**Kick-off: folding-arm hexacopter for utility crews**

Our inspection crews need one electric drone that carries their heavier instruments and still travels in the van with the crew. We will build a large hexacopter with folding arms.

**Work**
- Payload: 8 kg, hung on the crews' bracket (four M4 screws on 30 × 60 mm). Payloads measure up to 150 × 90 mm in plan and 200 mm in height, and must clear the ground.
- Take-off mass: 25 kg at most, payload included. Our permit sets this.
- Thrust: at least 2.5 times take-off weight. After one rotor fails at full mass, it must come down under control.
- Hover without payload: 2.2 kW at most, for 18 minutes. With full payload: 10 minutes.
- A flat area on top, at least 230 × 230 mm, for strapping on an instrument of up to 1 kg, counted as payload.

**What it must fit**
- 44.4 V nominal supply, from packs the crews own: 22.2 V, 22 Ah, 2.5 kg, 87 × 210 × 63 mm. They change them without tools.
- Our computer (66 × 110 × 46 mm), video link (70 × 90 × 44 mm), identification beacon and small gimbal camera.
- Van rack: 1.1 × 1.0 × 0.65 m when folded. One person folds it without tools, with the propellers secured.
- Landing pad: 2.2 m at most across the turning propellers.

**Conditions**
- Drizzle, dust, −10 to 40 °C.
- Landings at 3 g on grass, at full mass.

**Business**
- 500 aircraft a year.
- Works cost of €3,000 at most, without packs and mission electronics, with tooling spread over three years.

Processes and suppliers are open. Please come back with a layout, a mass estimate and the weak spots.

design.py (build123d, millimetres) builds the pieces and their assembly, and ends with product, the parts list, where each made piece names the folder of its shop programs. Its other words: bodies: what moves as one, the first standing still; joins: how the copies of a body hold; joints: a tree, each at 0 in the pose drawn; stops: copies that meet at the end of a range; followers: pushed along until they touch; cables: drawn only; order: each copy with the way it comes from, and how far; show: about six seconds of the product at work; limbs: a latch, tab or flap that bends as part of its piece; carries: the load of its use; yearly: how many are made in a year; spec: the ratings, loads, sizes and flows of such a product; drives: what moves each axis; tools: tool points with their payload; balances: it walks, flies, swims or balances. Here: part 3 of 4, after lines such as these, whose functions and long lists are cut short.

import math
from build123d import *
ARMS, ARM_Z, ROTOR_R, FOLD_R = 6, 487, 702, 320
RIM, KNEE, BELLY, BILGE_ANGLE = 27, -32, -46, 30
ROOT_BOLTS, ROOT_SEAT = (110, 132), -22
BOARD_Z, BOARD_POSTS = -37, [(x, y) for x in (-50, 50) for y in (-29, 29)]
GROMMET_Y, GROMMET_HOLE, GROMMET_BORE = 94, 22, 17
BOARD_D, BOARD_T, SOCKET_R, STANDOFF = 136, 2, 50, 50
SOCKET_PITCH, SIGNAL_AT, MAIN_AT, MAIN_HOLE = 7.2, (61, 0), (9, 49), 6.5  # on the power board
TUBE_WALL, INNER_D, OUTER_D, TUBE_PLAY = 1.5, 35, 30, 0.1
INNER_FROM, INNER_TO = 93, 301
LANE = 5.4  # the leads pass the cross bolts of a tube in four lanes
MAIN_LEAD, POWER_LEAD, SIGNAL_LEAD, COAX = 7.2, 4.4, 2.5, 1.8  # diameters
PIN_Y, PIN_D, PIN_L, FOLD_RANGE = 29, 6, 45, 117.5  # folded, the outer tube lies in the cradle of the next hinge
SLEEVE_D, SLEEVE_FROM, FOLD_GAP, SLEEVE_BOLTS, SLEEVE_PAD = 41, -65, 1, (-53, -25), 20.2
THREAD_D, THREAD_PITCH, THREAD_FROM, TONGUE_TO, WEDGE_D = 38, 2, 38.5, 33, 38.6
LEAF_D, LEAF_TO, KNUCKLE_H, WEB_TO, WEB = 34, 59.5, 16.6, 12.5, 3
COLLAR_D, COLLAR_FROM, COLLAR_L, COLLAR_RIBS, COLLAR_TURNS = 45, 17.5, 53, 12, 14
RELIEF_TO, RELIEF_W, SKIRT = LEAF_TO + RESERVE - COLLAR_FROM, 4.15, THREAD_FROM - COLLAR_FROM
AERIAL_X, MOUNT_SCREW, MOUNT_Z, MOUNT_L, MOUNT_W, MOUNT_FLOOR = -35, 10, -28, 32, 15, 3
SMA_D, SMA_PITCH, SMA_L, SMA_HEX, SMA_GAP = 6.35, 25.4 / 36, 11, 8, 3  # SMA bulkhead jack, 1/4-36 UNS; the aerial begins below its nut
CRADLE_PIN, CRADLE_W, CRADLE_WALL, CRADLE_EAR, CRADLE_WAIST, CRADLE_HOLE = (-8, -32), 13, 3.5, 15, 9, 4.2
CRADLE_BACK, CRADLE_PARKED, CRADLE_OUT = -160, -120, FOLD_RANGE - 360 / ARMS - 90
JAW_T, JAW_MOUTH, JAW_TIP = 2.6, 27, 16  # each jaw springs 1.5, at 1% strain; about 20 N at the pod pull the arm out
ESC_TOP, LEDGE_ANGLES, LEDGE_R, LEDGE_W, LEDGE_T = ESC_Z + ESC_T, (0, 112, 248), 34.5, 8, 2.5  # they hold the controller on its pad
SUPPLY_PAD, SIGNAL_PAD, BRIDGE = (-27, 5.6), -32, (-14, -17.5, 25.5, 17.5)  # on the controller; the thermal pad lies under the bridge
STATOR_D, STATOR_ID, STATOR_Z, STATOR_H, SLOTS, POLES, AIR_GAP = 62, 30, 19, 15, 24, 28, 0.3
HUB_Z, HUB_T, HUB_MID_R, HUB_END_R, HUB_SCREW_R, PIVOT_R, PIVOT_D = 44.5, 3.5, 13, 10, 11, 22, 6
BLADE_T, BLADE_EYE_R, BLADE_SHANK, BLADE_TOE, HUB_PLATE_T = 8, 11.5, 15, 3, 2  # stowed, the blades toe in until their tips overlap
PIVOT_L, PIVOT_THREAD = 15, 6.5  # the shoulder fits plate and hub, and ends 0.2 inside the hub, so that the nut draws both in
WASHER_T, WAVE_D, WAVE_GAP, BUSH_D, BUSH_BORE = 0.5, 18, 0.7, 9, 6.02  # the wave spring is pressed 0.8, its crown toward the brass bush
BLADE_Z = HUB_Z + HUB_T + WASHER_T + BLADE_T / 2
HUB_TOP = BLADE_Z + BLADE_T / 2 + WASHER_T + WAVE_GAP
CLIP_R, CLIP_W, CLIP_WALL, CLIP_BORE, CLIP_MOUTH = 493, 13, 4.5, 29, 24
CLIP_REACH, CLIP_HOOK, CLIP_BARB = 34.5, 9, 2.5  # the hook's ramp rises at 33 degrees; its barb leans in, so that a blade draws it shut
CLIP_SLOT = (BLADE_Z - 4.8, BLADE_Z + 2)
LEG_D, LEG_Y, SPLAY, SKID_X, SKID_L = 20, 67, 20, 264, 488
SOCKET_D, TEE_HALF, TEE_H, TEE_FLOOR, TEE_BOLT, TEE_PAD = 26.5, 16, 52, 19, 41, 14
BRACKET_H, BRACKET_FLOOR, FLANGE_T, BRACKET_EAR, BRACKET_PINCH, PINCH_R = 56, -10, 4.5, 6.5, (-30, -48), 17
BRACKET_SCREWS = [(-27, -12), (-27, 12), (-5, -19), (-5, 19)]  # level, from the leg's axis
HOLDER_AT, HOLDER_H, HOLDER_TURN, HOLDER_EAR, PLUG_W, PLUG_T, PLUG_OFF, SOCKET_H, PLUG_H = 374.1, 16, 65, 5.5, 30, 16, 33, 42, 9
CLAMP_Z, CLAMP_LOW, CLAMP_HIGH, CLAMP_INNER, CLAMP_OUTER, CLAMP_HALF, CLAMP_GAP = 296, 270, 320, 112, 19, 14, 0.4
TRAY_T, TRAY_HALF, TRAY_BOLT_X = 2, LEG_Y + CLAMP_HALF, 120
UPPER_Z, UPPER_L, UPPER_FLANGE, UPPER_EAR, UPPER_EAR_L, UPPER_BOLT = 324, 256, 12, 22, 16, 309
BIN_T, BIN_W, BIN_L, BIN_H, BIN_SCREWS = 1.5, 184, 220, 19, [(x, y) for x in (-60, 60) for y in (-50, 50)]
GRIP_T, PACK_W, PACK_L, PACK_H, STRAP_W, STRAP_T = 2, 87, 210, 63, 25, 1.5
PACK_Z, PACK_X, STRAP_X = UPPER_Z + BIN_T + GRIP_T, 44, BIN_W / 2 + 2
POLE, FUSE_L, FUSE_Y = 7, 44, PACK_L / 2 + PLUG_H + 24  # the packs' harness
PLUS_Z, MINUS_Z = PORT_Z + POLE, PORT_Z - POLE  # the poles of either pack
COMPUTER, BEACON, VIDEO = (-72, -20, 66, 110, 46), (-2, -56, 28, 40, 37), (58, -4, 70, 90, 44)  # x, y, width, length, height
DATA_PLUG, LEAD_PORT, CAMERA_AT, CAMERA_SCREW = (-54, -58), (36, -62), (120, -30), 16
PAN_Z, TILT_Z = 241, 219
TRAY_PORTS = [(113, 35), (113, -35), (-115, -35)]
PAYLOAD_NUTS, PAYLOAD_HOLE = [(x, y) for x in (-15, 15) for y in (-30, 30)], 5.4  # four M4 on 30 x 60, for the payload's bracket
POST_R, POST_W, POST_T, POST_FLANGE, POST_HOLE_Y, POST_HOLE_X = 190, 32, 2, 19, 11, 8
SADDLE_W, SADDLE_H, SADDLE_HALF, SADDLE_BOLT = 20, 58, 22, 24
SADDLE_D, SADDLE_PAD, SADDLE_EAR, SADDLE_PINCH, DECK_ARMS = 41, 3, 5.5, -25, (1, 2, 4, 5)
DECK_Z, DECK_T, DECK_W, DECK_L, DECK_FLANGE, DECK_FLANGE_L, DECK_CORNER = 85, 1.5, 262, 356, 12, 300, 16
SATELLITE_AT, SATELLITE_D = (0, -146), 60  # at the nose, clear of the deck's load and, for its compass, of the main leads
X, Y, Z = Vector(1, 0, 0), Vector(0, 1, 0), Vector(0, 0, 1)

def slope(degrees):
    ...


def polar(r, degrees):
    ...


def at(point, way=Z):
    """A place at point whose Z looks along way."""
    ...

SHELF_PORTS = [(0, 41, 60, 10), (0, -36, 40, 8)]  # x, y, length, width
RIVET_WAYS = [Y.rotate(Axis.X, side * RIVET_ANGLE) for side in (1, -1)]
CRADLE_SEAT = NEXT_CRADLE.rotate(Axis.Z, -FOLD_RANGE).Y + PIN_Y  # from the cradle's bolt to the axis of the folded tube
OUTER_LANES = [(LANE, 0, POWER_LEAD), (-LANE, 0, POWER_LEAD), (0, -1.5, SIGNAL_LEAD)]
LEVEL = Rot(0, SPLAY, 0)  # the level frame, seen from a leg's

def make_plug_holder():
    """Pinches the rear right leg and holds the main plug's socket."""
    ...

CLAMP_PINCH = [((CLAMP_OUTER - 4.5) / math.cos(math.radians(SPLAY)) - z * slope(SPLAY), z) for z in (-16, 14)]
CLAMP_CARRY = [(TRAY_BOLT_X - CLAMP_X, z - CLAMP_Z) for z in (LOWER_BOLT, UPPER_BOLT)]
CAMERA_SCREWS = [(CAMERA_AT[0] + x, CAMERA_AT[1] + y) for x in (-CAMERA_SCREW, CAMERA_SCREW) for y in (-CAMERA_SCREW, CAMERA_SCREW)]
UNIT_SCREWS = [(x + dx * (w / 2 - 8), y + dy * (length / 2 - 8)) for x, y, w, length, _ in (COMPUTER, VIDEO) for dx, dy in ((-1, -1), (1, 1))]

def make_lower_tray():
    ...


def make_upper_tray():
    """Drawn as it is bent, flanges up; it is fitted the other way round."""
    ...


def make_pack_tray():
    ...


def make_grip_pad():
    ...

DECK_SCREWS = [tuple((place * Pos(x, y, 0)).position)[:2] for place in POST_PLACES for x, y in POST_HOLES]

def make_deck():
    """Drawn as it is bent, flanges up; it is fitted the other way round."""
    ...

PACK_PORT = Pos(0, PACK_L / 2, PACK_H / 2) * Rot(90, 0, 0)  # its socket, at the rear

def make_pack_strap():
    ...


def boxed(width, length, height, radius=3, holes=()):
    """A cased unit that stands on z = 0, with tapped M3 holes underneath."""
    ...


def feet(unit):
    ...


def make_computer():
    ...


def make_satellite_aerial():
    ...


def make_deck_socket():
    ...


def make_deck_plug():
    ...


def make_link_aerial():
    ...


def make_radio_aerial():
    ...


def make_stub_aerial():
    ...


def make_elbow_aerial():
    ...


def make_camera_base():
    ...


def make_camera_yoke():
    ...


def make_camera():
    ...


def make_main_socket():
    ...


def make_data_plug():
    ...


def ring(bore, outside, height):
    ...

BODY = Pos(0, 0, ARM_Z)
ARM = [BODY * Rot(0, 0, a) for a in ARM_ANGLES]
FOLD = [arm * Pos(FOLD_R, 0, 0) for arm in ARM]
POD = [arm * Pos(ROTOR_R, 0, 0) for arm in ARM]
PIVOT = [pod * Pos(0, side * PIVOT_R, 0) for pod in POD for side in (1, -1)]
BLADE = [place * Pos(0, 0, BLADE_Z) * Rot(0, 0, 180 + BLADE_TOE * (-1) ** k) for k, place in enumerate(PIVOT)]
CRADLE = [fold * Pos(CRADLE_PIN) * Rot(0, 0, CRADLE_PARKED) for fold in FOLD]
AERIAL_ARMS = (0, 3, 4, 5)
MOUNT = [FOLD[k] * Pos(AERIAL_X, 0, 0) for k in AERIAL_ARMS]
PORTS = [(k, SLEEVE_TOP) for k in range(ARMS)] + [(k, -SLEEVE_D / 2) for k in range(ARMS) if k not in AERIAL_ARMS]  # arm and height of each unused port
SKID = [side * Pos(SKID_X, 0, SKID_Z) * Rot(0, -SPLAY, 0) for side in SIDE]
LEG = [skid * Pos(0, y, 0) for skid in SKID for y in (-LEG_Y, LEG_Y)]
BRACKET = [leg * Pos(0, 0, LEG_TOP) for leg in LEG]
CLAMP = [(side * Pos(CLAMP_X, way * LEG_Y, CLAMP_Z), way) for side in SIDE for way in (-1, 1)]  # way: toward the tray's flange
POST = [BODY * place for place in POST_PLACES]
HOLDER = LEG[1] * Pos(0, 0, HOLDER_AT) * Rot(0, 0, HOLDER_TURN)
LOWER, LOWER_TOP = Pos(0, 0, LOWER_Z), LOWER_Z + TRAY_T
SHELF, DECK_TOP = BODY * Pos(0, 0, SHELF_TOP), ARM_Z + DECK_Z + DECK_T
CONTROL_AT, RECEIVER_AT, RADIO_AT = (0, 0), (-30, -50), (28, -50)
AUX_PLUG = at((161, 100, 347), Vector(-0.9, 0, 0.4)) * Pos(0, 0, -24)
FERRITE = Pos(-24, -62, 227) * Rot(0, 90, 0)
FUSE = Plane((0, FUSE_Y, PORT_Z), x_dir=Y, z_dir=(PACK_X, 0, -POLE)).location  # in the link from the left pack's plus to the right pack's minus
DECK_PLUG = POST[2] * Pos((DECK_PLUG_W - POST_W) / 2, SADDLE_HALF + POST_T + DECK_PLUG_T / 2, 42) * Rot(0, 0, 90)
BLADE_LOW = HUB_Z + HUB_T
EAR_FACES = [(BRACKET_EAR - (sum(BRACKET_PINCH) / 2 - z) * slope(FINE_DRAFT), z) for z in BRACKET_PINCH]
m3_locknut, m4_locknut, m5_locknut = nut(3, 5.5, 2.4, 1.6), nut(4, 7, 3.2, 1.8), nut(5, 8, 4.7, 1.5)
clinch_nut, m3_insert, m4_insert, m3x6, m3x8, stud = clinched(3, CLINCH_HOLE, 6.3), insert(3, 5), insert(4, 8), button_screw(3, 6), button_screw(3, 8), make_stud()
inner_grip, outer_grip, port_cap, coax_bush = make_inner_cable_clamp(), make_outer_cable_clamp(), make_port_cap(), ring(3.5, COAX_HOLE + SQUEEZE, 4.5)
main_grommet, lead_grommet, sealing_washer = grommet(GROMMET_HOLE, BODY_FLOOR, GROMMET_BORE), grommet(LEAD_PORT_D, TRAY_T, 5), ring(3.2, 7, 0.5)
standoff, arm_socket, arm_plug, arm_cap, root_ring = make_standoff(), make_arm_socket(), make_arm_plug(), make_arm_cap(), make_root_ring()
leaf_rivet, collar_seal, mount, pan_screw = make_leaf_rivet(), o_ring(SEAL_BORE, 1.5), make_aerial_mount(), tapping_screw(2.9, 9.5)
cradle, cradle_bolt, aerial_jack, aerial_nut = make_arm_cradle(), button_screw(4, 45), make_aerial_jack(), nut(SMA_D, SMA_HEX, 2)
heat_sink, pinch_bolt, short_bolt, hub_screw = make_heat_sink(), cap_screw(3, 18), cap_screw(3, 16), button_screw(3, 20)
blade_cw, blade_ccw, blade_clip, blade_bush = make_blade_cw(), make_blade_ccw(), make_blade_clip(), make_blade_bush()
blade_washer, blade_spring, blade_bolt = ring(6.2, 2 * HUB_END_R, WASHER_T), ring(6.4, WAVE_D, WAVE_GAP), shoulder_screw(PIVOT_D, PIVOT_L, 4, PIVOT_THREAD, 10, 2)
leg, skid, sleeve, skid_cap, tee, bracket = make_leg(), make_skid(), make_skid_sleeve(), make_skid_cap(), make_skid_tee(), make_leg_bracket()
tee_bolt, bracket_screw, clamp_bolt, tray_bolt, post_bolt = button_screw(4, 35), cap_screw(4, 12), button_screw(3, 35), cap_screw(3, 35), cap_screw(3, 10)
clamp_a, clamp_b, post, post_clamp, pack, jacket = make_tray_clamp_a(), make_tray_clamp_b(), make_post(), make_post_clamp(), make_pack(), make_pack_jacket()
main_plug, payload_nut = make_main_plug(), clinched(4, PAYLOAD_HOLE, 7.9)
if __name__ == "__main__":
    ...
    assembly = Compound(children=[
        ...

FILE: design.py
        *[place * Pos(0, 0, z) * blade_washer for place in PIVOT for z in (BLADE_LOW, BLADE_Z + BLADE_T / 2)],  # Blade washer
        *[place * Pos(0, 0, BLADE_LOW + WASHER_T) * blade_bush for place in PIVOT],  # Blade bush
        *[place * Pos(0, 0, HUB_TOP - WAVE_GAP) * blade_spring for place in PIVOT],  # Blade spring
        *[place * Pos(0, 0, HUB_TOP + HUB_PLATE_T) * blade_bolt for place in PIVOT],  # Blade bolt
        *[place * at((0, 0, HUB_Z), -Z) * m4_locknut for place in PIVOT],  # Blade nut
        *[place * blade_cw for k, place in enumerate(BLADE) if k // 2 % 2 == 0],  # Blade CW
        *[place * blade_ccw for k, place in enumerate(BLADE) if k // 2 % 2 == 1],  # Blade CCW
        *[arm * Pos(CLIP_R, 0, 0) * blade_clip for arm in ARM],  # Blade clip
        *[place * Pos(0, 0, 0.3 - SLEEVE_D / 2) * coax_bush for place in MOUNT],  # Coax bush
        *[place * mount for place in MOUNT],  # Aerial mount
        *[place * at((x, 0, MOUNT_Z), -Z) * pan_screw for place in MOUNT for x in (-MOUNT_SCREW, MOUNT_SCREW)],  # Mount screw
        *[place * Pos(0, 0, MOUNT_Z + MOUNT_FLOOR) * aerial_jack for place in MOUNT],  # Aerial jack
        *[place * at((0, 0, MOUNT_Z), -Z) * aerial_nut for place in MOUNT],  # Aerial nut
        MOUNT[0] * Pos(0, 0, MOUNT_Z) * make_radio_aerial(),  # Radio aerial-1
        MOUNT[1] * Pos(0, 0, MOUNT_Z) * make_elbow_aerial(),  # Elbow aerial-1
        MOUNT[2] * Pos(0, 0, MOUNT_Z) * make_link_aerial(),  # Link aerial-1
        MOUNT[3] * Pos(0, 0, MOUNT_Z) * make_stub_aerial(),  # Stub aerial-1
        *[place * bracket for place in BRACKET],  # Leg bracket
        *[place * LEVEL * at((x, y, -FLANGE_T), -Z) * bracket_screw for place in BRACKET for x, y in BRACKET_SCREWS],  # Bracket screw
        *[place * at((PINCH_R, -y, z), -Y) * pinch_bolt for place in BRACKET for y, z in EAR_FACES],  # Bracket bolt
        *[place * at((PINCH_R, y, z), Y) * m3_locknut for place in BRACKET for y, z in EAR_FACES],  # Bracket nut
        *[place * leg for place in LEG],  # Leg
        *[place * tee for place in LEG],  # Skid tee
        *[place * at((TEE_PAD, 0, z), X) * tee_bolt for place in LEG for z in (0, TEE_BOLT)],  # Tee bolt
        *[place * at((-TEE_PAD, 0, z), -X) * m4_locknut for place in LEG for z in (0, TEE_BOLT)],  # Tee nut
        *[place * skid for place in SKID],  # Skid
        *[place * at((0, way * SKID_L / 2, 0), -Y * way) * sleeve for place in SKID for way in (-1, 1)],  # Skid sleeve
        *[place * at((0, way * SKID_L / 2, 0), Y * way) * skid_cap for place in SKID for way in (-1, 1)],  # Skid cap
        *[place * clamp_a for place, way in CLAMP],  # Tray clamp A
        *[place * clamp_b for place, way in CLAMP],  # Tray clamp B
        *[place * at((x, way * CLAMP_HALF, z), Y * way) * clamp_bolt for place, way in CLAMP for x, z in CLAMP_PINCH],  # Clamp bolt
        *[place * at((x, way * (CLAMP_HALF + TRAY_T), z), Y * way) * tray_bolt for place, way in CLAMP for x, z in CLAMP_CARRY],  # Tray bolt
        *[place * at((x, -way * CLAMP_HALF, z), -Y * way) * m3_locknut for place, way in CLAMP for x, z in CLAMP_PINCH + CLAMP_CARRY],  # Clamp nut
        LOWER * make_lower_tray(),  # Lower tray-1
        *[Pos(x, y, LOWER_TOP) * payload_nut for x, y in PAYLOAD_NUTS],  # Payload nut
        Pos(0, 0, UPPER_Z) * Rot(180, 0, 0) * make_upper_tray(),  # Upper tray-1
        Pos(0, 0, UPPER_Z) * make_pack_tray(),  # Pack tray-1
        *[at((x, y, UPPER_Z + BIN_T), -Z) * stud for x, y in BIN_SCREWS],  # Tray stud
        *[at((x, y, UPPER_Z - TRAY_T), -Z) * m3_locknut for x, y in BIN_SCREWS],  # Tray nut
        Pos(0, 0, UPPER_Z + BIN_T) * make_grip_pad(),  # Grip pad-1
        *[Pos(x, 0, PACK_Z) * pack for x in (-PACK_X, PACK_X)],  # Pack
        *[Pos(x, 0, PACK_Z) * jacket for x in (-PACK_X, PACK_X)],  # Pack jacket
        *[Pos(x, 0, PACK_Z) * PACK_PORT * main_plug for x in (-PACK_X, PACK_X)],  # Pack plug
        FUSE * Pos(0, 0, -FUSE_L / 2) * boxed(14, 14, FUSE_L, 4),  # Main fuse-1
        Pos(0, 0, 0) * make_pack_strap(),  # Pack strap-1
        Pos(*COMPUTER[:2], LOWER_TOP) * make_computer(),  # Computer-1
        Pos(*VIDEO[:2], LOWER_TOP) * boxed(*VIDEO[2:], holes=feet(VIDEO)),  # Video link-1
        Pos(*BEACON[:2], LOWER_TOP) * boxed(*BEACON[2:]),  # Beacon-1
        *[LOWER * at((x, y, 0), -Z) * m3x8 for x, y in UNIT_SCREWS],  # Unit screw
        Pos(*DATA_PLUG, LOWER_TOP) * make_data_plug(),  # Data plug-1
        *[place * lead_grommet for place in [LOWER * Pos(LEAD_PORT)] + [Pos(x, y, UPPER_Z - TRAY_T) for x, y in TRAY_PORTS]],  # Tray grommet
        FERRITE * Pos(0, 0, -8) * ring(4, 15, 16),  # Ferrite-1
        LOWER * Pos(CAMERA_AT) * make_camera_base(),  # Camera base-1
        Pos(*CAMERA_AT, PAN_Z) * make_camera_yoke(),  # Camera yoke-1
        Pos(*CAMERA_AT, TILT_Z) * make_camera(),  # Camera-1
        *[Pos(x, y, LOWER_TOP) * m3x8 for x, y in CAMERA_SCREWS],  # Camera screw
        HOLDER * make_plug_holder(),  # Plug holder-1
        HOLDER * at((-LEG_D / 2 - 6.5, HOLDER_EAR, HOLDER_H / 2), Y) * short_bolt,  # Holder screw-1
        HOLDER * at((-LEG_D / 2 - 6.5, -HOLDER_EAR, HOLDER_H / 2), -Y) * m3_locknut,  # Holder nut-1
        HOLDER * Pos(PLUG_OFF, 0, 0) * make_main_socket(),  # Main socket-1
        HOLDER * Pos(PLUG_OFF, 0, 0) * main_plug,  # Main plug-1
        AUX_PLUG * arm_plug,  # Auxiliary plug-1
        *[place * post_clamp for place in POST],  # Post clamp
        *[place * Pos(0, SADDLE_PINCH, SADDLE_EAR) * short_bolt for place in POST],  # Post pinch bolt
        *[place * at((0, SADDLE_PINCH, -SADDLE_EAR), -Z) * m3_locknut for place in POST],  # Post pinch nut
        *[place * post for place in POST],  # Post
        *[place * at((0, SADDLE_HALF + POST_T, z), Y) * post_bolt for place in POST for z in (-SADDLE_BOLT, SADDLE_BOLT)],  # Post bolt
        *[place * at((0, SADDLE_HALF - SADDLE_PAD, z), -Y) * m3_locknut for place in POST for z in (-SADDLE_BOLT, SADDLE_BOLT)],  # Post nut
        Pos(0, 0, DECK_TOP) * Rot(180, 0, 0) * make_deck(),  # Deck-1
        *[Pos(x, y, DECK_TOP) * m3x6 for x, y in DECK_SCREWS],  # Deck screw
        *[at((x, y, ARM_Z + DECK_Z - POST_T), -Z) * clinch_nut for x, y in DECK_SCREWS],  # Deck nut
        Pos(*SATELLITE_AT, DECK_TOP) * make_satellite_aerial(),  # Satellite aerial-1
        DECK_PLUG * make_deck_socket(),  # Deck socket-1
        DECK_PLUG * make_deck_plug(),  # Deck plug-1
    ])


# ---------------------------------------------------------------- product

NYLON, SHEET, BAR = "PA6-GF30", "aluminium 5052-H32", "aluminium 6061-T6"
BLACK, ANODISED = "#1a1a1c plastic", "#141416 anodised"


def made(name, material, finish, **more):
    return {name: {"folder": name.lower().replace(" ", "_"), "material": material, "finish": finish, **more}}


def bought(standard, *names, **more):
    return {name: {"bought": standard, **more} for name in names}


def thread(male, d, pitch, start, end):
    return {"male": male, "d": d, "pitch": pitch, "from": list(start), "to": list(end)}


def tapped(spots, z0, z1, d=3, pitch=0.5):
    return [thread(False, d, pitch, (x, y, z0), (x, y, z1)) for x, y in spots]


SMA_PLUG = tapped([(0, 0)], -SMA_GAP, MOUNT_FLOOR - SMA_L, SMA_D, SMA_PITCH)
PIECES = {
    **made("Body", NYLON, "#232326 plastic"),
    **made("Canopy", "ASA", "#f2f2f0 plastic"),
    **made("Gasket", "foam", "black rubber"),
    **made("Arm cap", NYLON, BLACK),
    **made("Root ring", "rubber EPDM", "black rubber"),
    **made("Avionics plate", SHEET, ANODISED),
    **made("Damping pad", "foam", "dark grey rubber"),
    **made("Power board", "FR4", "green plastic"),
    **made("Inner tube", BAR, ANODISED),
    **made("Outer tube", BAR, ANODISED),
    **made("Inner cable clamp", "rubber EPDM", "black rubber"),
    **made("Outer cable clamp", "rubber EPDM", "black rubber"),
    **made("Hinge root", NYLON, BLACK),
    **made("Arm cradle", NYLON, BLACK),
    **made("Hinge leaf", NYLON, BLACK, threads=[thread(True, THREAD_D, THREAD_PITCH, (THREAD_FROM, 0, 0), (LEAF_TO, 0, 0))]),
    **made("Lock collar", NYLON, BLACK, threads=[thread(False, THREAD_D, THREAD_PITCH, (0, 0, SKIRT), (0, 0, RELIEF_TO - RELIEF_W))]),
    **made("Aerial mount", "ASA", "#7a1420 plastic"),
    **made("Pod", NYLON, BLACK),
    **made("Heat sink", BAR, ANODISED),
    **made("Lens", "PC", "#3c4044 plastic"),
    **made("Thermal pad", "silicone", "grey rubber"),
    **made("Controller", "FR4", "green plastic"),
    **made("Motor base", BAR, ANODISED),
    **made("Shaft", "stainless steel 303", "stainless steel"),
    **made("Bell", BAR, ANODISED),
    **made("Flux ring", "mild steel S235", "#141416 paint"),
    **made("Hub", "aluminium 7075-T6", ANODISED),
    **made("Hub plate", BAR, ANODISED),
    **made("Blade CW", NYLON, "#202024 plastic"),
    **made("Blade CCW", NYLON, "#202024 plastic"),
    **made("Blade clip", "TPU", "#e8661c rubber"),  # 60 Shore D
    **made("Leg", BAR, ANODISED),
    **made("Skid", BAR, ANODISED),
    **made("Skid sleeve", "foam", "#4a4a4e rubber"),
    **made("Skid cap", "rubber EPDM", "black rubber"),
    **made("Skid tee", NYLON, BLACK),
    **made("Leg bracket", NYLON, BLACK),
    **made("Plug holder", "PETG", BLACK),
    **made("Tray clamp A", NYLON, BLACK),
    **made("Tray clamp B", NYLON, BLACK),
    **made("Lower tray", SHEET, ANODISED),
    **made("Upper tray", SHEET, ANODISED),
    **made("Pack tray", SHEET, ANODISED),
    **made("Grip pad", "rubber EPDM", "black rubber"),
    **made("Post clamp", NYLON, BLACK),
    **made("Post", SHEET, ANODISED),
    **made("Deck", SHEET, ANODISED),
    # A screw without a locknut goes in with medium threadlocker.
    **bought("INSERT M4x8", "Leg insert"),
    **bought("INSERT M3x5", "Board insert", "Cap insert"),
    **bought("ISO7380 M3x6", "Plate screw", "Deck screw", "Sleeve screw"),

    **bought("ISO7380 M3x8", "Canopy screw", "Unit screw", "Camera screw"),
    **bought("ISO7380 M3x35", "Clamp bolt", finish="blackened steel"),
    **bought("ISO4762 M3x45", "Sleeve bolt", finish="stainless steel"),
    **bought("ISO4762 M3x10", "Post bolt", finish="blackened steel"),
    **bought("ISO7380 M4x35", "Tee bolt", finish="blackened steel"),
    **bought("ISO7380 M4x45", "Cradle bolt", finish="stainless steel"),
    **bought("ISO10642 M3x22", "Pod screw"),
    **bought("ISO4762 M3x16", "Holder screw", "Post pinch bolt"),
    **bought("ISO4762 M3x18", "Pinch bolt", "Bracket bolt"),
    **bought("ISO7380 M3x20", "Hub screw", finish="blackened steel"),
    **bought("ISO4762 M3x35", "Tray bolt", finish="blackened steel"),
    **bought("ISO4762 M4x12", "Bracket screw", finish="blackened steel"),
    **bought("ISO4762 M4x50", "Root bolt"),
    **bought("ISO4762 M5x12", "Bell screw"),
    **bought("TAPPING 2.9x9.5", "Locating screw", "Mount screw"),
    **bought("STUD M3x10", "Tray stud"),
    **bought("ISO10511 M3", "Sleeve nut", "Pinch nut", "Bracket nut", "Clamp nut", "Tray nut", "Holder nut", "Post nut", "Post pinch nut"),
    **bought("CLINCH M3", "Deck nut"),
    **bought("CLINCH M4", "Payload nut"),
    **bought("ISO10511 M4", "Root nut", "Tee nut", "Cradle nut", "Blade nut"),
    **bought("ISO7040 M5", "Hinge nut"),
    **bought("ISO7089 M5", "Bell washer"),
    **bought("NYLON M3", "Canopy washer"),
    **bought("NYLON M6", "Hinge washer"),
    **bought("ORING 29.5x1.5", "Collar seal"),
    **bought("BEARING 6900", "Bearing outer", "Bearing inner"),
    **bought("shoulder screw ISO 7379 6 x 45, M5", "Hinge pin", material="stainless steel 304", finish="stainless steel",
             threads=[thread(True, 5, 0.8, (0, 0, -PIN_L), (0, 0, -PIN_L - 9.5))]),
    **bought("low-head shoulder screw 6 x 15, M4, class 12.9", "Blade bolt", material="alloy steel 42CrMo4", finish="blackened steel",
             threads=[thread(True, 4, 0.7, (0, 0, -PIVOT_L), (0, 0, -PIVOT_L - PIVOT_THREAD))]),
    **bought("hexagon standoff M3 x 50, male and female", "Standoff", material=BAR, finish="aluminium",
             threads=[thread(True, 3, 0.5, (0, 0, 0), (0, 0, -7)), *tapped([(0, 0)], STANDOFF, STANDOFF - 8)]),
    **bought("knurled brass bush for moulding in, 6 x 9 x 8", "Blade bush", material="brass C360", finish="brass"),
    **bought("nylon shim washer 6.2 x 20 x 0.5", "Blade washer", material="PA6", finish=BLACK),
    **bought("blind rivet ISO 15977 4 x 7", "Leaf rivet", material=SHEET, finish="aluminium", set=True),
    **bought("ground spacer ring 10 x 13 x 3", "Bell spacer", material="stainless steel 304", finish="stainless steel"),
    **bought("wave spring washer for a 22 bearing, 3 high when free, 30 N at 1.5", "Bearing spring", material="stainless spring steel 301", finish="stainless steel"),
    **bought("single wave spring washer 6.4 x 18 x 0.35, 1.5 high when free, 60 N at 0.6", "Blade spring", material="stainless spring steel 301", finish="stainless steel"),
    **bought("retaining ring (circlip) DIN 472 22 x 1", "Retaining ring", material="spring steel", finish="blackened steel", flexible=True),
    **bought("rubber blanking cap for a 6 hole", "Port cap", material="rubber", finish="black rubber"),
    **bought("rubber cable bush for a 6 hole", "Coax bush", material="rubber", finish="black rubber"),
    **bought("rubber grommet for a 22 hole", "Main grommet", material="rubber", finish="black rubber"),
    **bought("rubber grommet for an 8 hole, 2 wall", "Tray grommet", material="rubber", finish="black rubber"),
    **bought("frameless outrunner motor 6215, 24 slots and 28 poles, 180 rpm/V, 44 V 2200 W", "Stator", finish="steel", grams=155),
    **bought("frameless outrunner motor 6215, 24 slots and 28 poles, 180 rpm/V, 44 V 2200 W", "Winding", finish="copper", grams=105),
    **bought("frameless outrunner motor 6215, 24 slots and 28 poles, 180 rpm/V, 44 V 2200 W", "Magnet ring", finish="nickel", grams=32),
    **bought("insulated feed-through with a sprung 4 mm gold pin, 80 A", "Phase pin", material="brass C360", finish="brass", grams=1.5),
    **bought("board socket for a 4 mm gold pin, 80 A", "Phase socket", material="brass C360", finish="brass", grams=1),
    **bought("socket XT60, 60 A", "Arm socket", finish="yellow plastic", grams=4),
    **bought("plug XT60, 60 A", "Arm plug", finish="yellow plastic", grams=4),
    **bought("accessory lead with shrouded XT60 contacts and a 5 A fuse", "Auxiliary plug", finish="yellow plastic", grams=8),
    **bought("two-pole anti-spark socket, 10 mm contacts, 210 A, 400 A for 30 s", "Main socket", finish="#9a1420 plastic", grams=22),
    **bought("two-pole anti-spark plug, 10 mm contacts, 210 A, 400 A for 30 s", "Main plug", "Pack plug", finish="#9a1420 plastic", grams=22),
    **bought("bolt-down fuse MIDI 58 V 200 A, in a sleeve", "Main fuse", finish=BLACK, grams=14),
    **bought("lithium polymer battery 6S 22.2 V 22 Ah 25C, with protection and thermistor", "Pack", finish=BLACK, grams=2420),
    **bought("lithium polymer battery 6S 22.2 V 22 Ah 25C, with protection and thermistor", "Pack jacket", material="PVC", finish="#b9bcbc plastic", grams=80),
    **bought("hook-and-loop strap 25 mm", "Pack strap", material="fabric", finish="black fabric", grams=18),
    **bought("flight controller with gyros, barometer and two supply inputs, 5 V 3 W", "Flight controller", finish="#2a2a2e plastic", grams=75),
    **bought("radio control receiver 5 V 0.5 W", "Receiver", finish=BLACK, grams=12),
    **bought("telemetry radio 5 V 4 W", "Telemetry radio", finish="aluminium", grams=35),
    **bought("satellite receiver with aerial and compass, 5 V 1 W", "Satellite aerial", finish=BLACK, grams=48),
    **bought("sealed four-pole cable socket, 2 A", "Deck socket", finish=BLACK, grams=2),
    **bought("sealed four-pole cable plug, 2 A", "Deck plug", finish=BLACK, grams=2),
    **bought("status lamp LED 5 V 1 W", "Status lamp", finish="#9a9ca0 plastic", grams=8),
    **bought("mission computer 12 V 15 W", "Computer", finish="#2c2c2e paint", grams=320,
             threads=tapped(feet(COMPUTER), 0, 7) + tapped([(DATA_PLUG[0] - COMPUTER[0], DATA_PLUG[1] - COMPUTER[1])], 0, 7, 12, 1)),
    **bought("video and data link 12 V 10 W", "Video link", finish=ANODISED, grams=240, threads=tapped(feet(VIDEO), 0, 7)),
    **bought("remote identification beacon 5 V 0.5 W", "Beacon", finish="#6e2418 plastic", grams=30),
    **bought("data plug M12, 8 pins", "Data plug", finish=BLACK, grams=14, threads=[thread(True, 12, 1, (0, 0, 0), (0, 0, 7))]),
    **bought("ferrite bead for a 4 mm cable", "Ferrite", finish=BLACK, grams=10),
    **bought("two-axis gimbal camera with brushless motors and encoders, 12 V 6 W", "Camera base", finish=BLACK, grams=45,
             threads=tapped([(x, y) for x in (-CAMERA_SCREW, CAMERA_SCREW) for y in (-CAMERA_SCREW, CAMERA_SCREW)], 0, -7)),
    **bought("two-axis gimbal camera with brushless motors and encoders, 12 V 6 W", "Camera yoke", finish=BLACK, grams=25),
    **bought("two-axis gimbal camera with brushless motors and encoders, 12 V 6 W", "Camera", finish=BLACK, grams=45),
    **bought("SMA bulkhead jack on an RG178 pigtail with an MMCX plug", "Aerial jack", material="brass C360", finish="nickel", grams=4,
             threads=[thread(True, SMA_D, SMA_PITCH, (0, 0, 0), (0, 0, -SMA_L))]),
    **bought("SMA nut 1/4-36, 8 across flats", "Aerial nut", material="brass C360", finish="nickel", threads=tapped([(0, 0)], 0, 2, SMA_D, SMA_PITCH)),
    **bought("whip aerial 900 MHz, 50 ohm, SMA", "Radio aerial", finish=BLACK, grams=24, threads=SMA_PLUG),
    **bought("whip aerial 2.4 GHz, 50 ohm, SMA", "Link aerial", finish=BLACK, grams=30, threads=SMA_PLUG),
    **bought("stub aerial 2.4 GHz, 50 ohm, SMA", "Stub aerial", finish=BLACK, grams=7, threads=SMA_PLUG),
    **bought("elbow aerial 2.4 GHz, 50 ohm, SMA", "Elbow aerial", finish=BLACK, grams=9, threads=SMA_PLUG),
}


def some(name, k=0, count=1):
    """The names of the k-th run of count copies."""
    return [f"{name}-{k * count + i + 1}" for i in range(count)]


def one(name, k=0):
    return f"{name}-{k + 1}"


def point(place, *xyz):
    return [round(v, 3) for v in (place * Pos(*xyz)).position]


def way(place, direction):
    return [round(b - a, 5) for a, b in zip(place.position, (place * Pos(Vector(direction).normalized())).position)]


def blade(k, i):
    return one("Blade CCW" if k % 2 else "Blade CW", k // 2 * 2 + i)


def put(copies, direction=None, travel=60, place=Pos(), **more):
    step = {"put": [copies] if isinstance(copies, str) else copies, **more}
    return step if direction is None else {**step, "from": way(place, direction), "travel": travel}


def aside(name, *steps):
    return {"group": name, "steps": list(steps)}


BODIES = {"frame": ["Body-1"], "camera yoke": ["Camera yoke-1"], "camera": ["Camera-1"]}
JOINTS, STOPS, DRIVES, JOINS, LIMBS, FOLLOWERS = [], [], [], [], [], []
SWIVEL = [CRADLE_BACK - CRADLE_PARKED, CRADLE_OUT - CRADLE_PARKED]
NEXT_FOLD = 85  # the arms go round in two stages: all of them this far, and then each one home
SPREAD = 90 + BLADE_TOE  # a blade in flight
UNLOCKED = 360 * COLLAR_TURNS  # a collar leaves its thread after ten turns, and slides the rest of the way along the tube
CLIP_OFF = 280
HOOK_ROOT, HOOK_DOWN = -11, 8.5  # the clip's lower jaw bends from its stem, under about 5 N and at 2% strain
for k in range(ARMS):
    n, after = k + 1, (k + 1) % ARMS + 1
    singles = lambda *names: [one(name, k) for name in names]
    BODIES[f"arm {n}"] = singles("Hinge leaf", "Outer tube", "Outer cable clamp", "Pod", "Locating screw", "Heat sink", "Lens", "Thermal pad",
                                 "Controller", "Motor base", "Bearing spring", "Retaining ring", "Stator", "Winding")
    BODIES[f"arm {n}"] += some("Pinch bolt", k, 2) + some("Pinch nut", k, 2) + some("Pod screw", k, 4) + some("Bearing outer", k, 2)
    BODIES[f"arm {n}"] += some("Leaf rivet", k, 2) + some("Phase socket", k, 3) + some("Phase pin", k, 3)
    BODIES[f"cradle {n}"] = singles("Arm cradle")
    BODIES[f"collar {n}"] = singles("Lock collar", "Collar seal")
    BODIES[f"rotor {n}"] = singles("Shaft", "Bell spacer", "Bell", "Flux ring", "Magnet ring", "Bell washer", "Bell screw", "Hub", "Hub plate")
    BODIES[f"rotor {n}"] += some("Bearing inner", k, 2) + some("Hub screw", k, 4) + some("Blade washer", k, 4) + some("Blade spring", k, 2) + some("Blade bolt", k, 2)
    BODIES[f"rotor {n}"] += some("Blade nut", k, 2)
    BODIES[f"clip {n}"] = singles("Blade clip")
    JOINTS += [
        {"name": f"fold {n}", "type": "hinge", "on": "frame", "moves": f"arm {n}", "at": point(FOLD[k], 0, PIN_Y, 0), "axis": [0, 0, 1], "range": [0, FOLD_RANGE],
         "after": {f"lock {n}": UNLOCKED, f"lock {after}": UNLOCKED, f"fold {after}": NEXT_FOLD, f"cradle {after}": SWIVEL[1]},
         "holds_by": [one("Hinge washer", 2 * k), one("Hinge leaf", k)]},
        {"name": f"cradle {n}", "type": "hinge", "on": "frame", "moves": f"cradle {n}", "at": point(CRADLE[k], 0, 0, 0), "axis": [0, 0, 1], "range": SWIVEL,
         "holds_by": singles("Cradle nut", "Arm cradle")},
        {"name": f"lock {n}", "type": "screw", "on": f"arm {n}", "moves": f"collar {n}", "at": point(FOLD[k], COLLAR_FROM, 0, 0), "axis": way(ARM[k], X),
         "pitch": THREAD_PITCH, "range": [0, UNLOCKED], "comes_out": True, "holds_by": singles("Collar seal", "Outer tube")},
        {"name": f"rotor {n}", "type": "hinge", "on": f"arm {n}", "moves": f"rotor {n}", "at": point(POD[k], 0, 0, STATOR_Z), "axis": [0, 0, 1 if k % 2 else -1]},
        {"name": f"clip {n}", "type": "slide", "on": f"arm {n}", "moves": f"clip {n}", "at": point(ARM[k], CLIP_R, 0, 0), "axis": way(ARM[k], -Y), "range": [0, CLIP_OFF],
         "loose": True, "after": {f"hook {n}": HOOK_DOWN}}]
    LIMBS.append({"name": f"hook {n}", "of": one("Blade clip", k), "at": point(ARM[k], CLIP_R, HOOK_ROOT, CLIP_SLOT[0] - CLIP_WALL), "axis": way(ARM[k], -X),
                  "box": [[-CLIP_W, HOOK_ROOT, CLIP_SLOT[0] - CLIP_WALL - 1], [CLIP_W, CLIP_REACH + CLIP_HOOK + 1, CLIP_SLOT[1] - 0.1]], "range": [0, HOOK_DOWN]})
    STOPS += [{"joint": f"fold {n}", "at": 0, "between": singles("Hinge leaf", "Hinge root")},
              {"joint": f"fold {n}", "at": FOLD_RANGE, "between": [one("Outer tube", k), one("Arm cradle", after - 1)]}]
    STOPS += [{"joint": f"cradle {n}", "at": end, "between": singles("Arm cradle", "Hinge root")} for end in SWIVEL]
    for side, up in (("a", 1), ("b", -1)):
        root, (low, high) = CRADLE_SEAT - OUTER_D / 2, sorted((up * (CRADLE_WAIST + 0.5), up * OUTER_D))
        LIMBS.append({"name": f"jaw {n}{side}", "of": one("Arm cradle", k), "box": [[root - 1, -CRADLE_W, low], [CRADLE_SEAT + JAW_TIP + 1, CRADLE_W, high]],
                      "at": point(CRADLE[k], root + 1, 0, up * CRADLE_WAIST), "axis": way(CRADLE[k], -Y * up), "range": [0, 5]})
        FOLLOWERS.append({"joint": f"jaw {n}{side}", "between": [one("Arm cradle", k), one("Outer tube", (k - 1) % ARMS)], "toward": -1})
    DRIVES.append({"joint": f"rotor {n}", "by": singles("Stator", "Magnet ring"), "rated": 1.6, "peak": 3.5, "speed": 36000, "brake": False})
    for i, side in enumerate("ab"):
        BODIES[f"blade {n}{side}"] = [blade(k, i), one("Blade bush", 2 * k + i)]
        JOINTS.append({"name": f"blade {n}{side}", "type": "hinge", "on": f"rotor {n}", "moves": f"blade {n}{side}", "at": point(PIVOT[2 * k + i], 0, 0, BLADE_Z),
                       "axis": [0, 0, 1 if i else -1], "range": [0, 2 * SPREAD], "holds_by": [one("Blade washer", 4 * k + 2 * i + 1), blade(k, i)]})
        STOPS += [{"joint": f"blade {n}{side}", "at": end, "between": [blade(k, i), one("Hub", k)]} for end in (0, 2 * SPREAD)]
        JOINS += [[one("Bearing inner", 2 * k + i), one("Shaft", k), "press"], [blade(k, i), one("Blade bush", 2 * k + i), "overmould"]]
        JOINS += [[one("Leaf rivet", 2 * k + i), name, "stake"] for name in singles("Hinge leaf", "Outer tube")]
    for pin, socket in zip(some("Phase pin", k, 3), some("Phase socket", k, 3)):
        JOINS += [[pin, one("Winding", k), "solder"], [pin, one("Motor base", k), "glue"], [socket, one("Controller", k), "solder"]]
    JOINS += [[one(a, k), one(b, k), how] for a, b, how in (
        ("Cap insert", "Arm cap", "press"), ("Root ring", "Inner tube", "press"), ("Arm plug", "Arm socket", "press"), ("Outer tube", "Hinge leaf", "glue"),
        ("Pod", "Outer tube", "clamp"), ("Lens", "Heat sink", "glue"), ("Thermal pad", "Heat sink", "glue"), ("Stator", "Motor base", "glue"),
        ("Inner cable clamp", "Inner tube", "press"), ("Outer cable clamp", "Outer tube", "press"),
        ("Bell", "Shaft", "press"), ("Flux ring", "Bell", "glue"), ("Magnet ring", "Flux ring", "glue"))]
    JOINS.append([one("Arm socket", k), "Power board-1", "solder"])
JOINTS += [{"name": "pan", "type": "hinge", "on": "frame", "moves": "camera yoke", "at": [*CAMERA_AT, PAN_Z], "axis": [0, 0, 1], "range": [-160, 160]},
           {"name": "tilt", "type": "hinge", "on": "camera yoke", "moves": "camera", "at": [CAMERA_AT[0] - 16, CAMERA_AT[1], TILT_Z], "axis": [1, 0, 0], "range": [-25, 90]}]
DRIVES += [{"joint": "pan", "by": ["Camera base-1", "Camera yoke-1"], "rated": 0.03, "peak": 0.05, "speed": 120},
           {"joint": "tilt", "by": ["Camera yoke-1", "Camera-1"], "rated": 0.03, "peak": 0.05, "speed": 120}]
JOINS += [[name, "Body-1", "press"] for name in some("Leg insert", 0, 16) + some("Board insert", 0, 4)]  # all inserts are knurled and set hot
JOINS += [[one("Pack plug", k), one("Pack", k), "press"] for k in range(2)]  # plugs hold by their sprung contacts, and pull out by hand
JOINS += [[one("Port cap", i), one("Hinge root", k), "press"] for i, (k, _) in enumerate(PORTS)]
JOINS += [["Deck socket-1", "Post-3", "glue"], ["Deck plug-1", "Deck socket-1", "press"]]
for k in range(4):
    JOINS.append([one("Payload nut", k), "Lower tray-1", "press"])
    JOINS += [[one("Tray stud", k), "Pack tray-1", "press"], [one("Coax bush", k), one("Hinge root", AERIAL_ARMS[k]), "press"]]
    JOINS += [[one(name, k), one("Leg", k), "clamp"] for name in ("Leg bracket", "Tray clamp A", "Tray clamp B")]
    JOINS += [[one(name, k), one("Skid", k // 2), "press"] for name in ("Skid sleeve", "Skid cap")]
    JOINS += [[name, one("Post", k), "press"] for name in some("Deck nut", k, 2)]
    JOINS.append([one("Post clamp", k), one("Inner tube", DECK_ARMS[k]), "clamp"])
JOINS += [["Damping pad-1", "Avionics plate-1", "glue"], ["Flight controller-1", "Damping pad-1", "glue"], ["Receiver-1", "Avionics plate-1", "glue"],
          ["Telemetry radio-1", "Avionics plate-1", "glue"], ["Satellite aerial-1", "Deck-1", "glue"], ["Beacon-1", "Lower tray-1", "glue"],
          ["Grip pad-1", "Pack tray-1", "glue"], ["Plug holder-1", "Leg-2", "clamp"], ["Main socket-1", "Plug holder-1", "glue"], ["Main plug-1", "Main socket-1", "press"],
          ["Gasket-1", "Body-1", "glue"], ["Status lamp-1", "Body-1", "glue"]]  # pads, gasket and small units are on foam tape, the lamp in sealant
JOINS += [["Pack strap-1", name, "tie"] for name in some("Pack jacket", 0, 2)]  # drawn as a closed loop, without its ring and overlap


def arm_steps(k):
    """Motor, pod and outer arm are built aside; then the whole arm goes into the body. The controller comes with its leads and their plugs,
    which go out through the pod's window and along the tubes; the slit clamps are then slipped on. The motor plugs into it from above."""
    n, arm = k + 1, ARM[k]
    this = lambda name: one(name, k)
    rings = lambda i: [one("Bearing outer", 2 * k + i), one("Bearing inner", 2 * k + i)]
    post_clamp = [put(one("Post clamp", DECK_ARMS.index(k)), -X, 115, arm)] if k in DECK_ARMS else []
    return [
        aside(f"spindle {n}", put(this("Shaft")), put(rings(0), -Z, 20), put(rings(1), Z, 30)),
        aside(f"bell {n}", put(this("Flux ring")), put(this("Magnet ring"), Z, 30), put(this("Bell"), Z, 20)),
        aside(f"stator {n}", put([this("Stator"), this("Winding")]), put(some("Phase pin", k, 3), -Z, 15)),
        aside(f"motor {n}", put(this("Motor base")), put(f"@spindle {n}", -Z), put(this("Bearing spring"), -Z, 15), put(this("Retaining ring"), -Z, 15),
              put(f"@stator {n}", Z, 55), put(this("Bell spacer"), Z, 20), put(f"@bell {n}", Z, 45), put(this("Bell washer"), Z, 15), put(this("Bell screw"), Z, 25)),
        aside(f"controller {n}", put(this("Controller")), put(some("Phase socket", k, 3), Z, 15)),
        aside(f"pod {n}", put(this("Heat sink")), put(this("Lens"), -Z, 25), put(this("Thermal pad"), Z, 30), put(f"@controller {n}", Z, 30), put(this("Pod"), Z, 40),
              put(f"@motor {n}", Z, 25), put(some("Pod screw", k, 4), -Z, 45)),
        aside(f"collar {n}", put(this("Lock collar")), put(this("Collar seal"), X, 10, arm)),
        aside(f"outer arm {n}", put(this("Hinge leaf")), put(this("Outer tube"), X, 70, arm),
              *[put(rivet, out, 30, arm) for rivet, out in zip(some("Leaf rivet", k, 2), RIVET_WAYS)],
              put(f"@collar {n}", X, 330, arm), put(this("Outer cable clamp"), X, 75, arm), put(f"@pod {n}", X, 50, arm), put(this("Locating screw"), Z, 50),
              put(some("Pinch bolt", k, 2), -Y, 60, arm), put(some("Pinch nut", k, 2), Y, 45, arm)),
        aside(f"arm {n}", put(this("Inner tube")), put(this("Inner cable clamp"), -X, 15, arm), put(this("Hinge root"), X, 55, arm),
              put(some("Sleeve bolt", k, 2), Y, 70, arm), put(some("Sleeve nut", k, 2), -Y, 15, arm), *post_clamp, put(this("Root ring"), -X, 90, arm),
              put(some("Sleeve screw", k, 2), Z, 20), *[put(one("Port cap", i), Z * z, 15) for i, (on, z) in enumerate(PORTS) if on == k],
              put(this("Arm cradle"), X, 25, CRADLE[k]), put(this("Cradle bolt"), Z, 60), put(this("Cradle nut"), -Z, 20),
              put(f"@outer arm {n}", X, 50, arm), put(some("Hinge washer", k, 2), Y, 30, arm), put(this("Hinge pin"), Z, 100), put(this("Hinge nut"), -Z, 20)),
        put(f"@arm {n}", X, 90, arm),
        aside(f"cap {n}", put(this("Arm cap")), put(this("Cap insert"), Z, 15)),
        put(f"@cap {n}", Z, 70), put(some("Root bolt", k, 2), -Z, 90), put(some("Root nut", k, 2), Z, 60)]


def gear_steps(side):
    skid, legs = SKID[side], (2 * side, 2 * side + 1)
    steps = [put(one("Skid", side))]
    for k, end in zip(legs, (-1, 1)):
        steps += [put(one("Skid tee", k), Y * end, 210, skid), put(one("Skid sleeve", k), Y * end, 170, skid), put(one("Skid cap", k), Y * end, 25, skid),
                  put(one("Leg", k), Z, 50, skid), put(some("Tee bolt", k, 2), X, 60, skid), put(some("Tee nut", k, 2), -X, 25, skid)]
    if side == 0:
        steps += [put("Plug holder-1", Z, 90, skid), put("Holder screw-1", Y, 40, HOLDER), put("Holder nut-1", -Y, 20, HOLDER), put("Main socket-1", Z, 90, skid)]
    brackets = [step for k in legs for step in (put(one("Leg bracket", k), -Z, 80), put(some("Bracket screw", k, 4), -Z, 80),
                                                put(some("Bracket bolt", k, 2), -Y, 40, skid), put(some("Bracket nut", k, 2), Y, 20, skid))]
    return brackets + [aside(f"gear {side + 1}", *steps), put(f"@gear {side + 1}", -Z, 80, skid)]


def propeller_steps(k):
    """The propeller is bolted together and balanced aside, and goes onto the bell as one."""
    n, washers = k + 1, some("Blade washer", k, 4)
    blades = [aside(f"blade {n}{side}", put(one("Blade bush", 2 * k + i)), put(blade(k, i), Z, 20)) for i, side in enumerate("ab")]
    return [*blades,
            aside(f"propeller {n}", put(one("Hub", k)), put(washers[::2], Z), *[put(f"@blade {n}{side}", Z) for side in ("ba" if k % 2 else "ab")], put(washers[1::2], Z),
                  put(some("Blade spring", k, 2), Z), put(one("Hub plate", k), Z), put(some("Blade bolt", k, 2), Z), put(some("Blade nut", k, 2), -Z, 20)),
            put(f"@propeller {n}", Z), put(some("Hub screw", k, 4), Z), put(one("Blade clip", k), -Y, 100, ARM[k])]


AERIALS = ("Radio aerial-1", "Elbow aerial-1", "Link aerial-1", "Stub aerial-1")
ORDER = [
    put("Body-1"), put(some("Leg insert", 0, 16), -Z, 20), put(some("Board insert", 0, 4), Z, 80), put(some("Main grommet", 0, 2), -Z, 20), put("Status lamp-1", Z, 30),
    aside("power board", put("Power board-1"), put(some("Arm socket", 0, ARMS), Z, 20)), put("@power board", Z, 80), put(some("Standoff", 0, 4), Z, 80),
    *[step for k in range(ARMS) for step in arm_steps(k)],
    put(some("Arm plug", 0, ARMS), Z, 90),
    aside("avionics", put("Avionics plate-1"), put("Damping pad-1", Z), put("Flight controller-1", Z), put(["Receiver-1", "Telemetry radio-1"], Z)), put("@avionics", Z),
    put(some("Plate screw", 0, 4), Z),
    *gear_steps(0), *gear_steps(1),
    *[step for k, (place, _) in enumerate(CLAMP) for step in (put(one("Tray clamp A", k), Y, 30, place), put(one("Tray clamp B", k), -Y, 30, place))],
    *[step for k, (place, out) in enumerate(CLAMP) for step in (put(some("Clamp bolt", k, 2), Y * out, 60, place), put(some("Clamp nut", 2 * k, 2), -Y * out, 20, place))],
    aside("equipment", put("Lower tray-1"), put(some("Payload nut", 0, 4), Z, 30), put("Tray grommet-1", -Z, 20),
          put(["Camera base-1", "Camera yoke-1", "Camera-1"], -Z, 20), put(some("Camera screw", 0, 4), Z),
          put(["Computer-1", "Video link-1", "Beacon-1"], Z), put(some("Unit screw", 0, 4), -Z, 80), put("Data plug-1", -Z, 80)),
    put("@equipment", -Z, 260),
    aside("studded tray", put("Pack tray-1"), put(some("Tray stud", 0, 4), Z), put("Grip pad-1", Z)),
    aside("pack tray", put("Upper tray-1"), put(some("Tray grommet", 0, 4)[1:], -Z, 30), put("@studded tray", Z), put(some("Tray nut", 0, 4), -Z)),
    put("@pack tray", path=[[0, 0, 20], [0, -320, 0]]),
    *[step for k, (place, out) in enumerate(CLAMP) for step in (put(some("Tray bolt", k, 2), Y * out, 60, place), put(some("Clamp nut", 2 * k + 1, 2), -Y * out, 12, place))],
    put(some("Coax bush", 0, 4), -Z, 15),
    *[step for k, whip in enumerate(AERIALS) for step in (aside(f"aerial {k + 1}", put(one("Aerial mount", k)), put(one("Aerial jack", k), Z, 25),
                                                                put(one("Aerial nut", k), -Z, 15)),
                                                          put(f"@aerial {k + 1}", -Z, 30), put(some("Mount screw", k, 2), -Z, 18), put(whip, -Z, 15))],
    put(some("Post pinch bolt", 0, 4), Z), put(some("Post pinch nut", 0, 4), -Z, 30),
    *[step for k, place in enumerate(POST) for step in (aside(f"post {k + 1}", put(one("Post", k)), put(some("Deck nut", k, 2), -Z, 15)), put(f"@post {k + 1}", Z, 90),
                                                        put(some("Post bolt", k, 2), Y, 60, place), put(some("Post nut", k, 2), -Y, 55, place))],
    put("Deck socket-1", X, 15, DECK_PLUG), put("Gasket-1", Z), put("Canopy-1", Z, 70),
    put(some("Canopy washer", 0, ARMS), Z), put(some("Canopy screw", 0, ARMS), Z),
    aside("deck", put("Deck-1"), put("Satellite aerial-1", Z, 20)), put("@deck", Z), put(some("Deck screw", 0, 8), Z, 20),
    put("Deck plug-1", path=[[0, 0, 9], [-60, 0, 0]]),
    *[step for k in range(ARMS) for step in propeller_steps(k)],
    *[put([one("Pack", k), one("Pack jacket", k)], path=[[0, 0, 18], [0, -340, 0]]) for k in range(2)],
    put(some("Pack plug", 0, 2), Y, 40), put("Main fuse-1", Y), put("Pack strap-1", in_place="threaded"),
    put("Main plug-1", -Z, 26, HOLDER), put("Auxiliary plug-1", X, 200), put("Ferrite-1", -Y, 250)]


# ---------------------------------------------------------------- cables inside the covers

BEND = 3.1  # radius of a bend, in diameters
SLACK_FROM, SLACK_TURNS, SLACK_PITCH, SLACK_R = 420, 3, 64, 13
BRAID_D, BRAID_FROM, BRAID_TO, GATHERED = 11.5, -10, 80, 0.42  # the sleeve through each fold, and the share of their lanes to which it gathers the leads
RED, DARK, WHITE = "#b01818 rubber", "black rubber", "#d8d8d8 rubber"
BOARD_TOP = BOARD_Z + BOARD_T
WORLD = Pos()


def lead(d, finish, *runs):
    """A cable along runs of (body, place, corner, corner, ...), with every corner rounded."""
    corners = [(body, (place * Pos(*p)).position) for body, place, *spots in runs for p in spots]
    ways = [(b - a).normalized() for (_, a), (_, b) in zip(corners, corners[1:])]
    through = []
    for (body, corner), before, after in zip(corners, ways[:1] + ways, ways + ways[-1:]):
        cut = BEND * d * slope(before.get_angle(after) / 2)
        for spot, heading in [(corner - before * cut, before), (corner + after * cut, after)] if cut > 0.3 else [(corner, after)]:
            through.append([body, [round(v, 2) for v in spot], [round(v, 4) for v in heading]])
    return {"d": d, "finish": finish, "through": through}


def through_fold(k, y, z):
    """One lane of an arm; three turns in the outer tube hold the 70 mm of slack that the fold draws out."""
    start, last = math.degrees(math.atan2(z, y)), 4 * SLACK_TURNS
    turns = [(SLACK_FROM + SLACK_PITCH * j / 4, *(polar(SLACK_R, start + 90 * j) if 0 < j < last else (y, z))) for j in range(last + 1)]
    close = GATHERED * y, GATHERED * z
    return [("frame", ARM[k], (ROOT_BOLTS[1] + 10, y, z), (FOLD_R + SLEEVE_BOLTS[1], y, z), (FOLD_R + BRAID_FROM, *close)),
            (f"arm {k + 1}", ARM[k], (FOLD_R - BRAID_FROM, *close), (FOLD_R + BRAID_TO, *close), *turns)]


def braid(k):
    """Tight braided sleeve over the leads of a fold. It is tied to the root's bolt, slides in the outer tube, and is stiff enough to push the slack back in."""
    return lead(BRAID_D, "black fabric", ("frame", FOLD[k], (BRAID_FROM, 0, 0)), (f"arm {k + 1}", FOLD[k], (-BRAID_FROM, 0, 0), (BRAID_TO, 0, 0)))


def arm_leads(k):
    arm, pod, leads = f"arm {k + 1}", POD[k], []
    for side, colour in ((1, RED), (-1, DARK)):
        y, rest = side * LANE, ESC_TOP + 2.2
        leads.append(lead(POWER_LEAD, colour, ("frame", ARM[k], (SOCKET_R, side * SOCKET_PITCH / 2, BOARD_TOP + 24), (SOCKET_R, side * SOCKET_PITCH / 2, LANE),
                                               (INNER_FROM, y, LANE)), *through_fold(k, y, LANE),
                          (arm, pod, (-76, y, LANE), (-58, y, 0), (-38, y, 0), (SUPPLY_PAD[0], side * SUPPLY_PAD[1], rest))))
    leads.append(lead(SIGNAL_LEAD, WHITE, ("frame", ARM[k], (*SIGNAL_AT, BOARD_TOP), (*SIGNAL_AT, -LANE), (INNER_FROM - 5, LANE, -LANE)),
                      *through_fold(k, LANE, -LANE), (arm, pod, (-76, LANE, -LANE), (-56, *OUTER_LANES[2][:2]), (SIGNAL_PAD, 0, ESC_TOP + 1.25))))
    return leads + [braid(k)]


def coax(k, *runs):
    """From a radio to the aerial under arm k, in the lane that the arm's own leads leave free."""
    x = FOLD_R + AERIAL_X
    return lead(COAX, "#b08050 rubber", *runs, ("frame", ARM[k], (66, -LANE - 3, -LANE), (INNER_FROM - 5, -LANE, -LANE), (x - 22, -LANE, -LANE), (x, 0, -LANE),
                                                (x, 0, MOUNT_Z + MOUNT_FLOOR + 10)))


def down_from_radio(x):
    port = SHELF_PORTS[1][1]
    return "frame", SHELF, (x, RADIO_AT[1] + 8.5, 7), (x, port + 1, 7), (x, port + 1, -8)


def fixed(d, finish, *spots):
    return lead(d, finish, ("frame", WORLD, *spots))


UNDER, PLUG_END, PAIR = ARM_Z + BELLY, PACK_L / 2 + PLUG_H, MAIN_LEAD / 2 + 0.2
COIL = [(-66 + 7.2 * x, -60 + 7.2 * y, UNDER - 8 - 2.4 * k) for k, (x, y) in enumerate([(-1, -1), (-1, 1), (1, 1), (1, -1)] * 4)]
FERRITE_AT = FERRITE.position

# Rails
#   44.4 V; 50 A in hover, 160 A at the drives' rating, 300 A for 10 s: two 6S 22 Ah packs in series. The link with the 200 A fuse runs from the
#     left pack's plus to the right pack's minus; the right pack's plus and the left pack's minus go to the anti-spark plug on the rear right leg,
#     and on to the power board. Leads of 16 mm2 in silicone, plugs of 210 A (400 A for 30 s). The accessory lead has its own 5 A fuse.
#   Each arm, 50 A at most: a 60 A fuse on the power board, an XT60 plug and two 12 AWG leads.
#   12 V, 3 A: a converter with its own fuse, for the video link, computer and camera, by the supply lead to the tray. It sheds them under 33 V.
#   5 V, 3 A, twice: two converters, each with its own fuse and latched plug, to the flight controller's two inputs. Either carries it, the radios,
#     satellite receiver and status lamp (1.9 A), from any pack voltage over 6 V.
# Loads
#   Rotors 1 to 6: each has its 80 A controller in its pod; the winding plugs into it by three 4 mm contacts. The throttle comes from the flight
#     controller through the power board and the arm's white lead, which takes current and temperature back. The controller limits both, by its
#     shunt and thermistor, and the flight controller limits the sum. No encoder or brake: the controller reads the back EMF and brakes
#     electrically. The position lamp is on the controller.
#   Gyros, barometer: in the flight controller. Pack voltage: a divider on the power board, by the controller's lead.
#   Satellite receiver and compass: one lead, by the plug on the front left post and the front grommet, so that deck and canopy come off freely.
#   Receiver, telemetry radio, status lamp: one lead each to the flight controller; four coaxial pigtails to the aerials.
#   Camera pan and tilt: drivers and encoders in the gimbal; one lead from the video link brings its 12 V and its data.
#   Computer: 12 V and data by the loop under the tray, and the coiled lead to the flight controller.
# Stop: the transmitter's kill switch disarms all six controllers, which also stop when their signal fails; the main plug cuts all power.
CABLES = [
    *[cable for k in range(ARMS) for cable in arm_leads(k)],
    *[lead(MAIN_LEAD, DARK, ("frame", BODY, (side * MAIN_AT[0], MAIN_AT[1], BOARD_TOP), (side * MAIN_AT[0], MAIN_AT[1], -11), (side * PAIR, GROMMET_Y + 2, -11)),
           ("frame", WORLD, (side * PAIR, GROMMET_Y + 2, UNDER - 29 + side * PAIR), (60, 102 - side * PAIR, UNDER - 29 + side * PAIR), (115, 102 - side * PAIR, UNDER - 5)),
           ("frame", HOLDER, *[(PLUG_OFF - side * PAIR, -PLUG_W / 2 - out, HOLDER_H + up) for out, up in ((22, 47), (10, 13), (0, 8))])) for side in (1, -1)],
    *[lead(MAIN_LEAD, colour, ("frame", WORLD, (side * PACK_X, PLUG_END, pole), (side * PACK_X, FUSE_Y, pole)), ("frame", FUSE, (0, 0, side * FUSE_L / 2)))
      for colour, side, pole in ((RED, -1, PLUS_Z), (DARK, 1, MINUS_Z))],
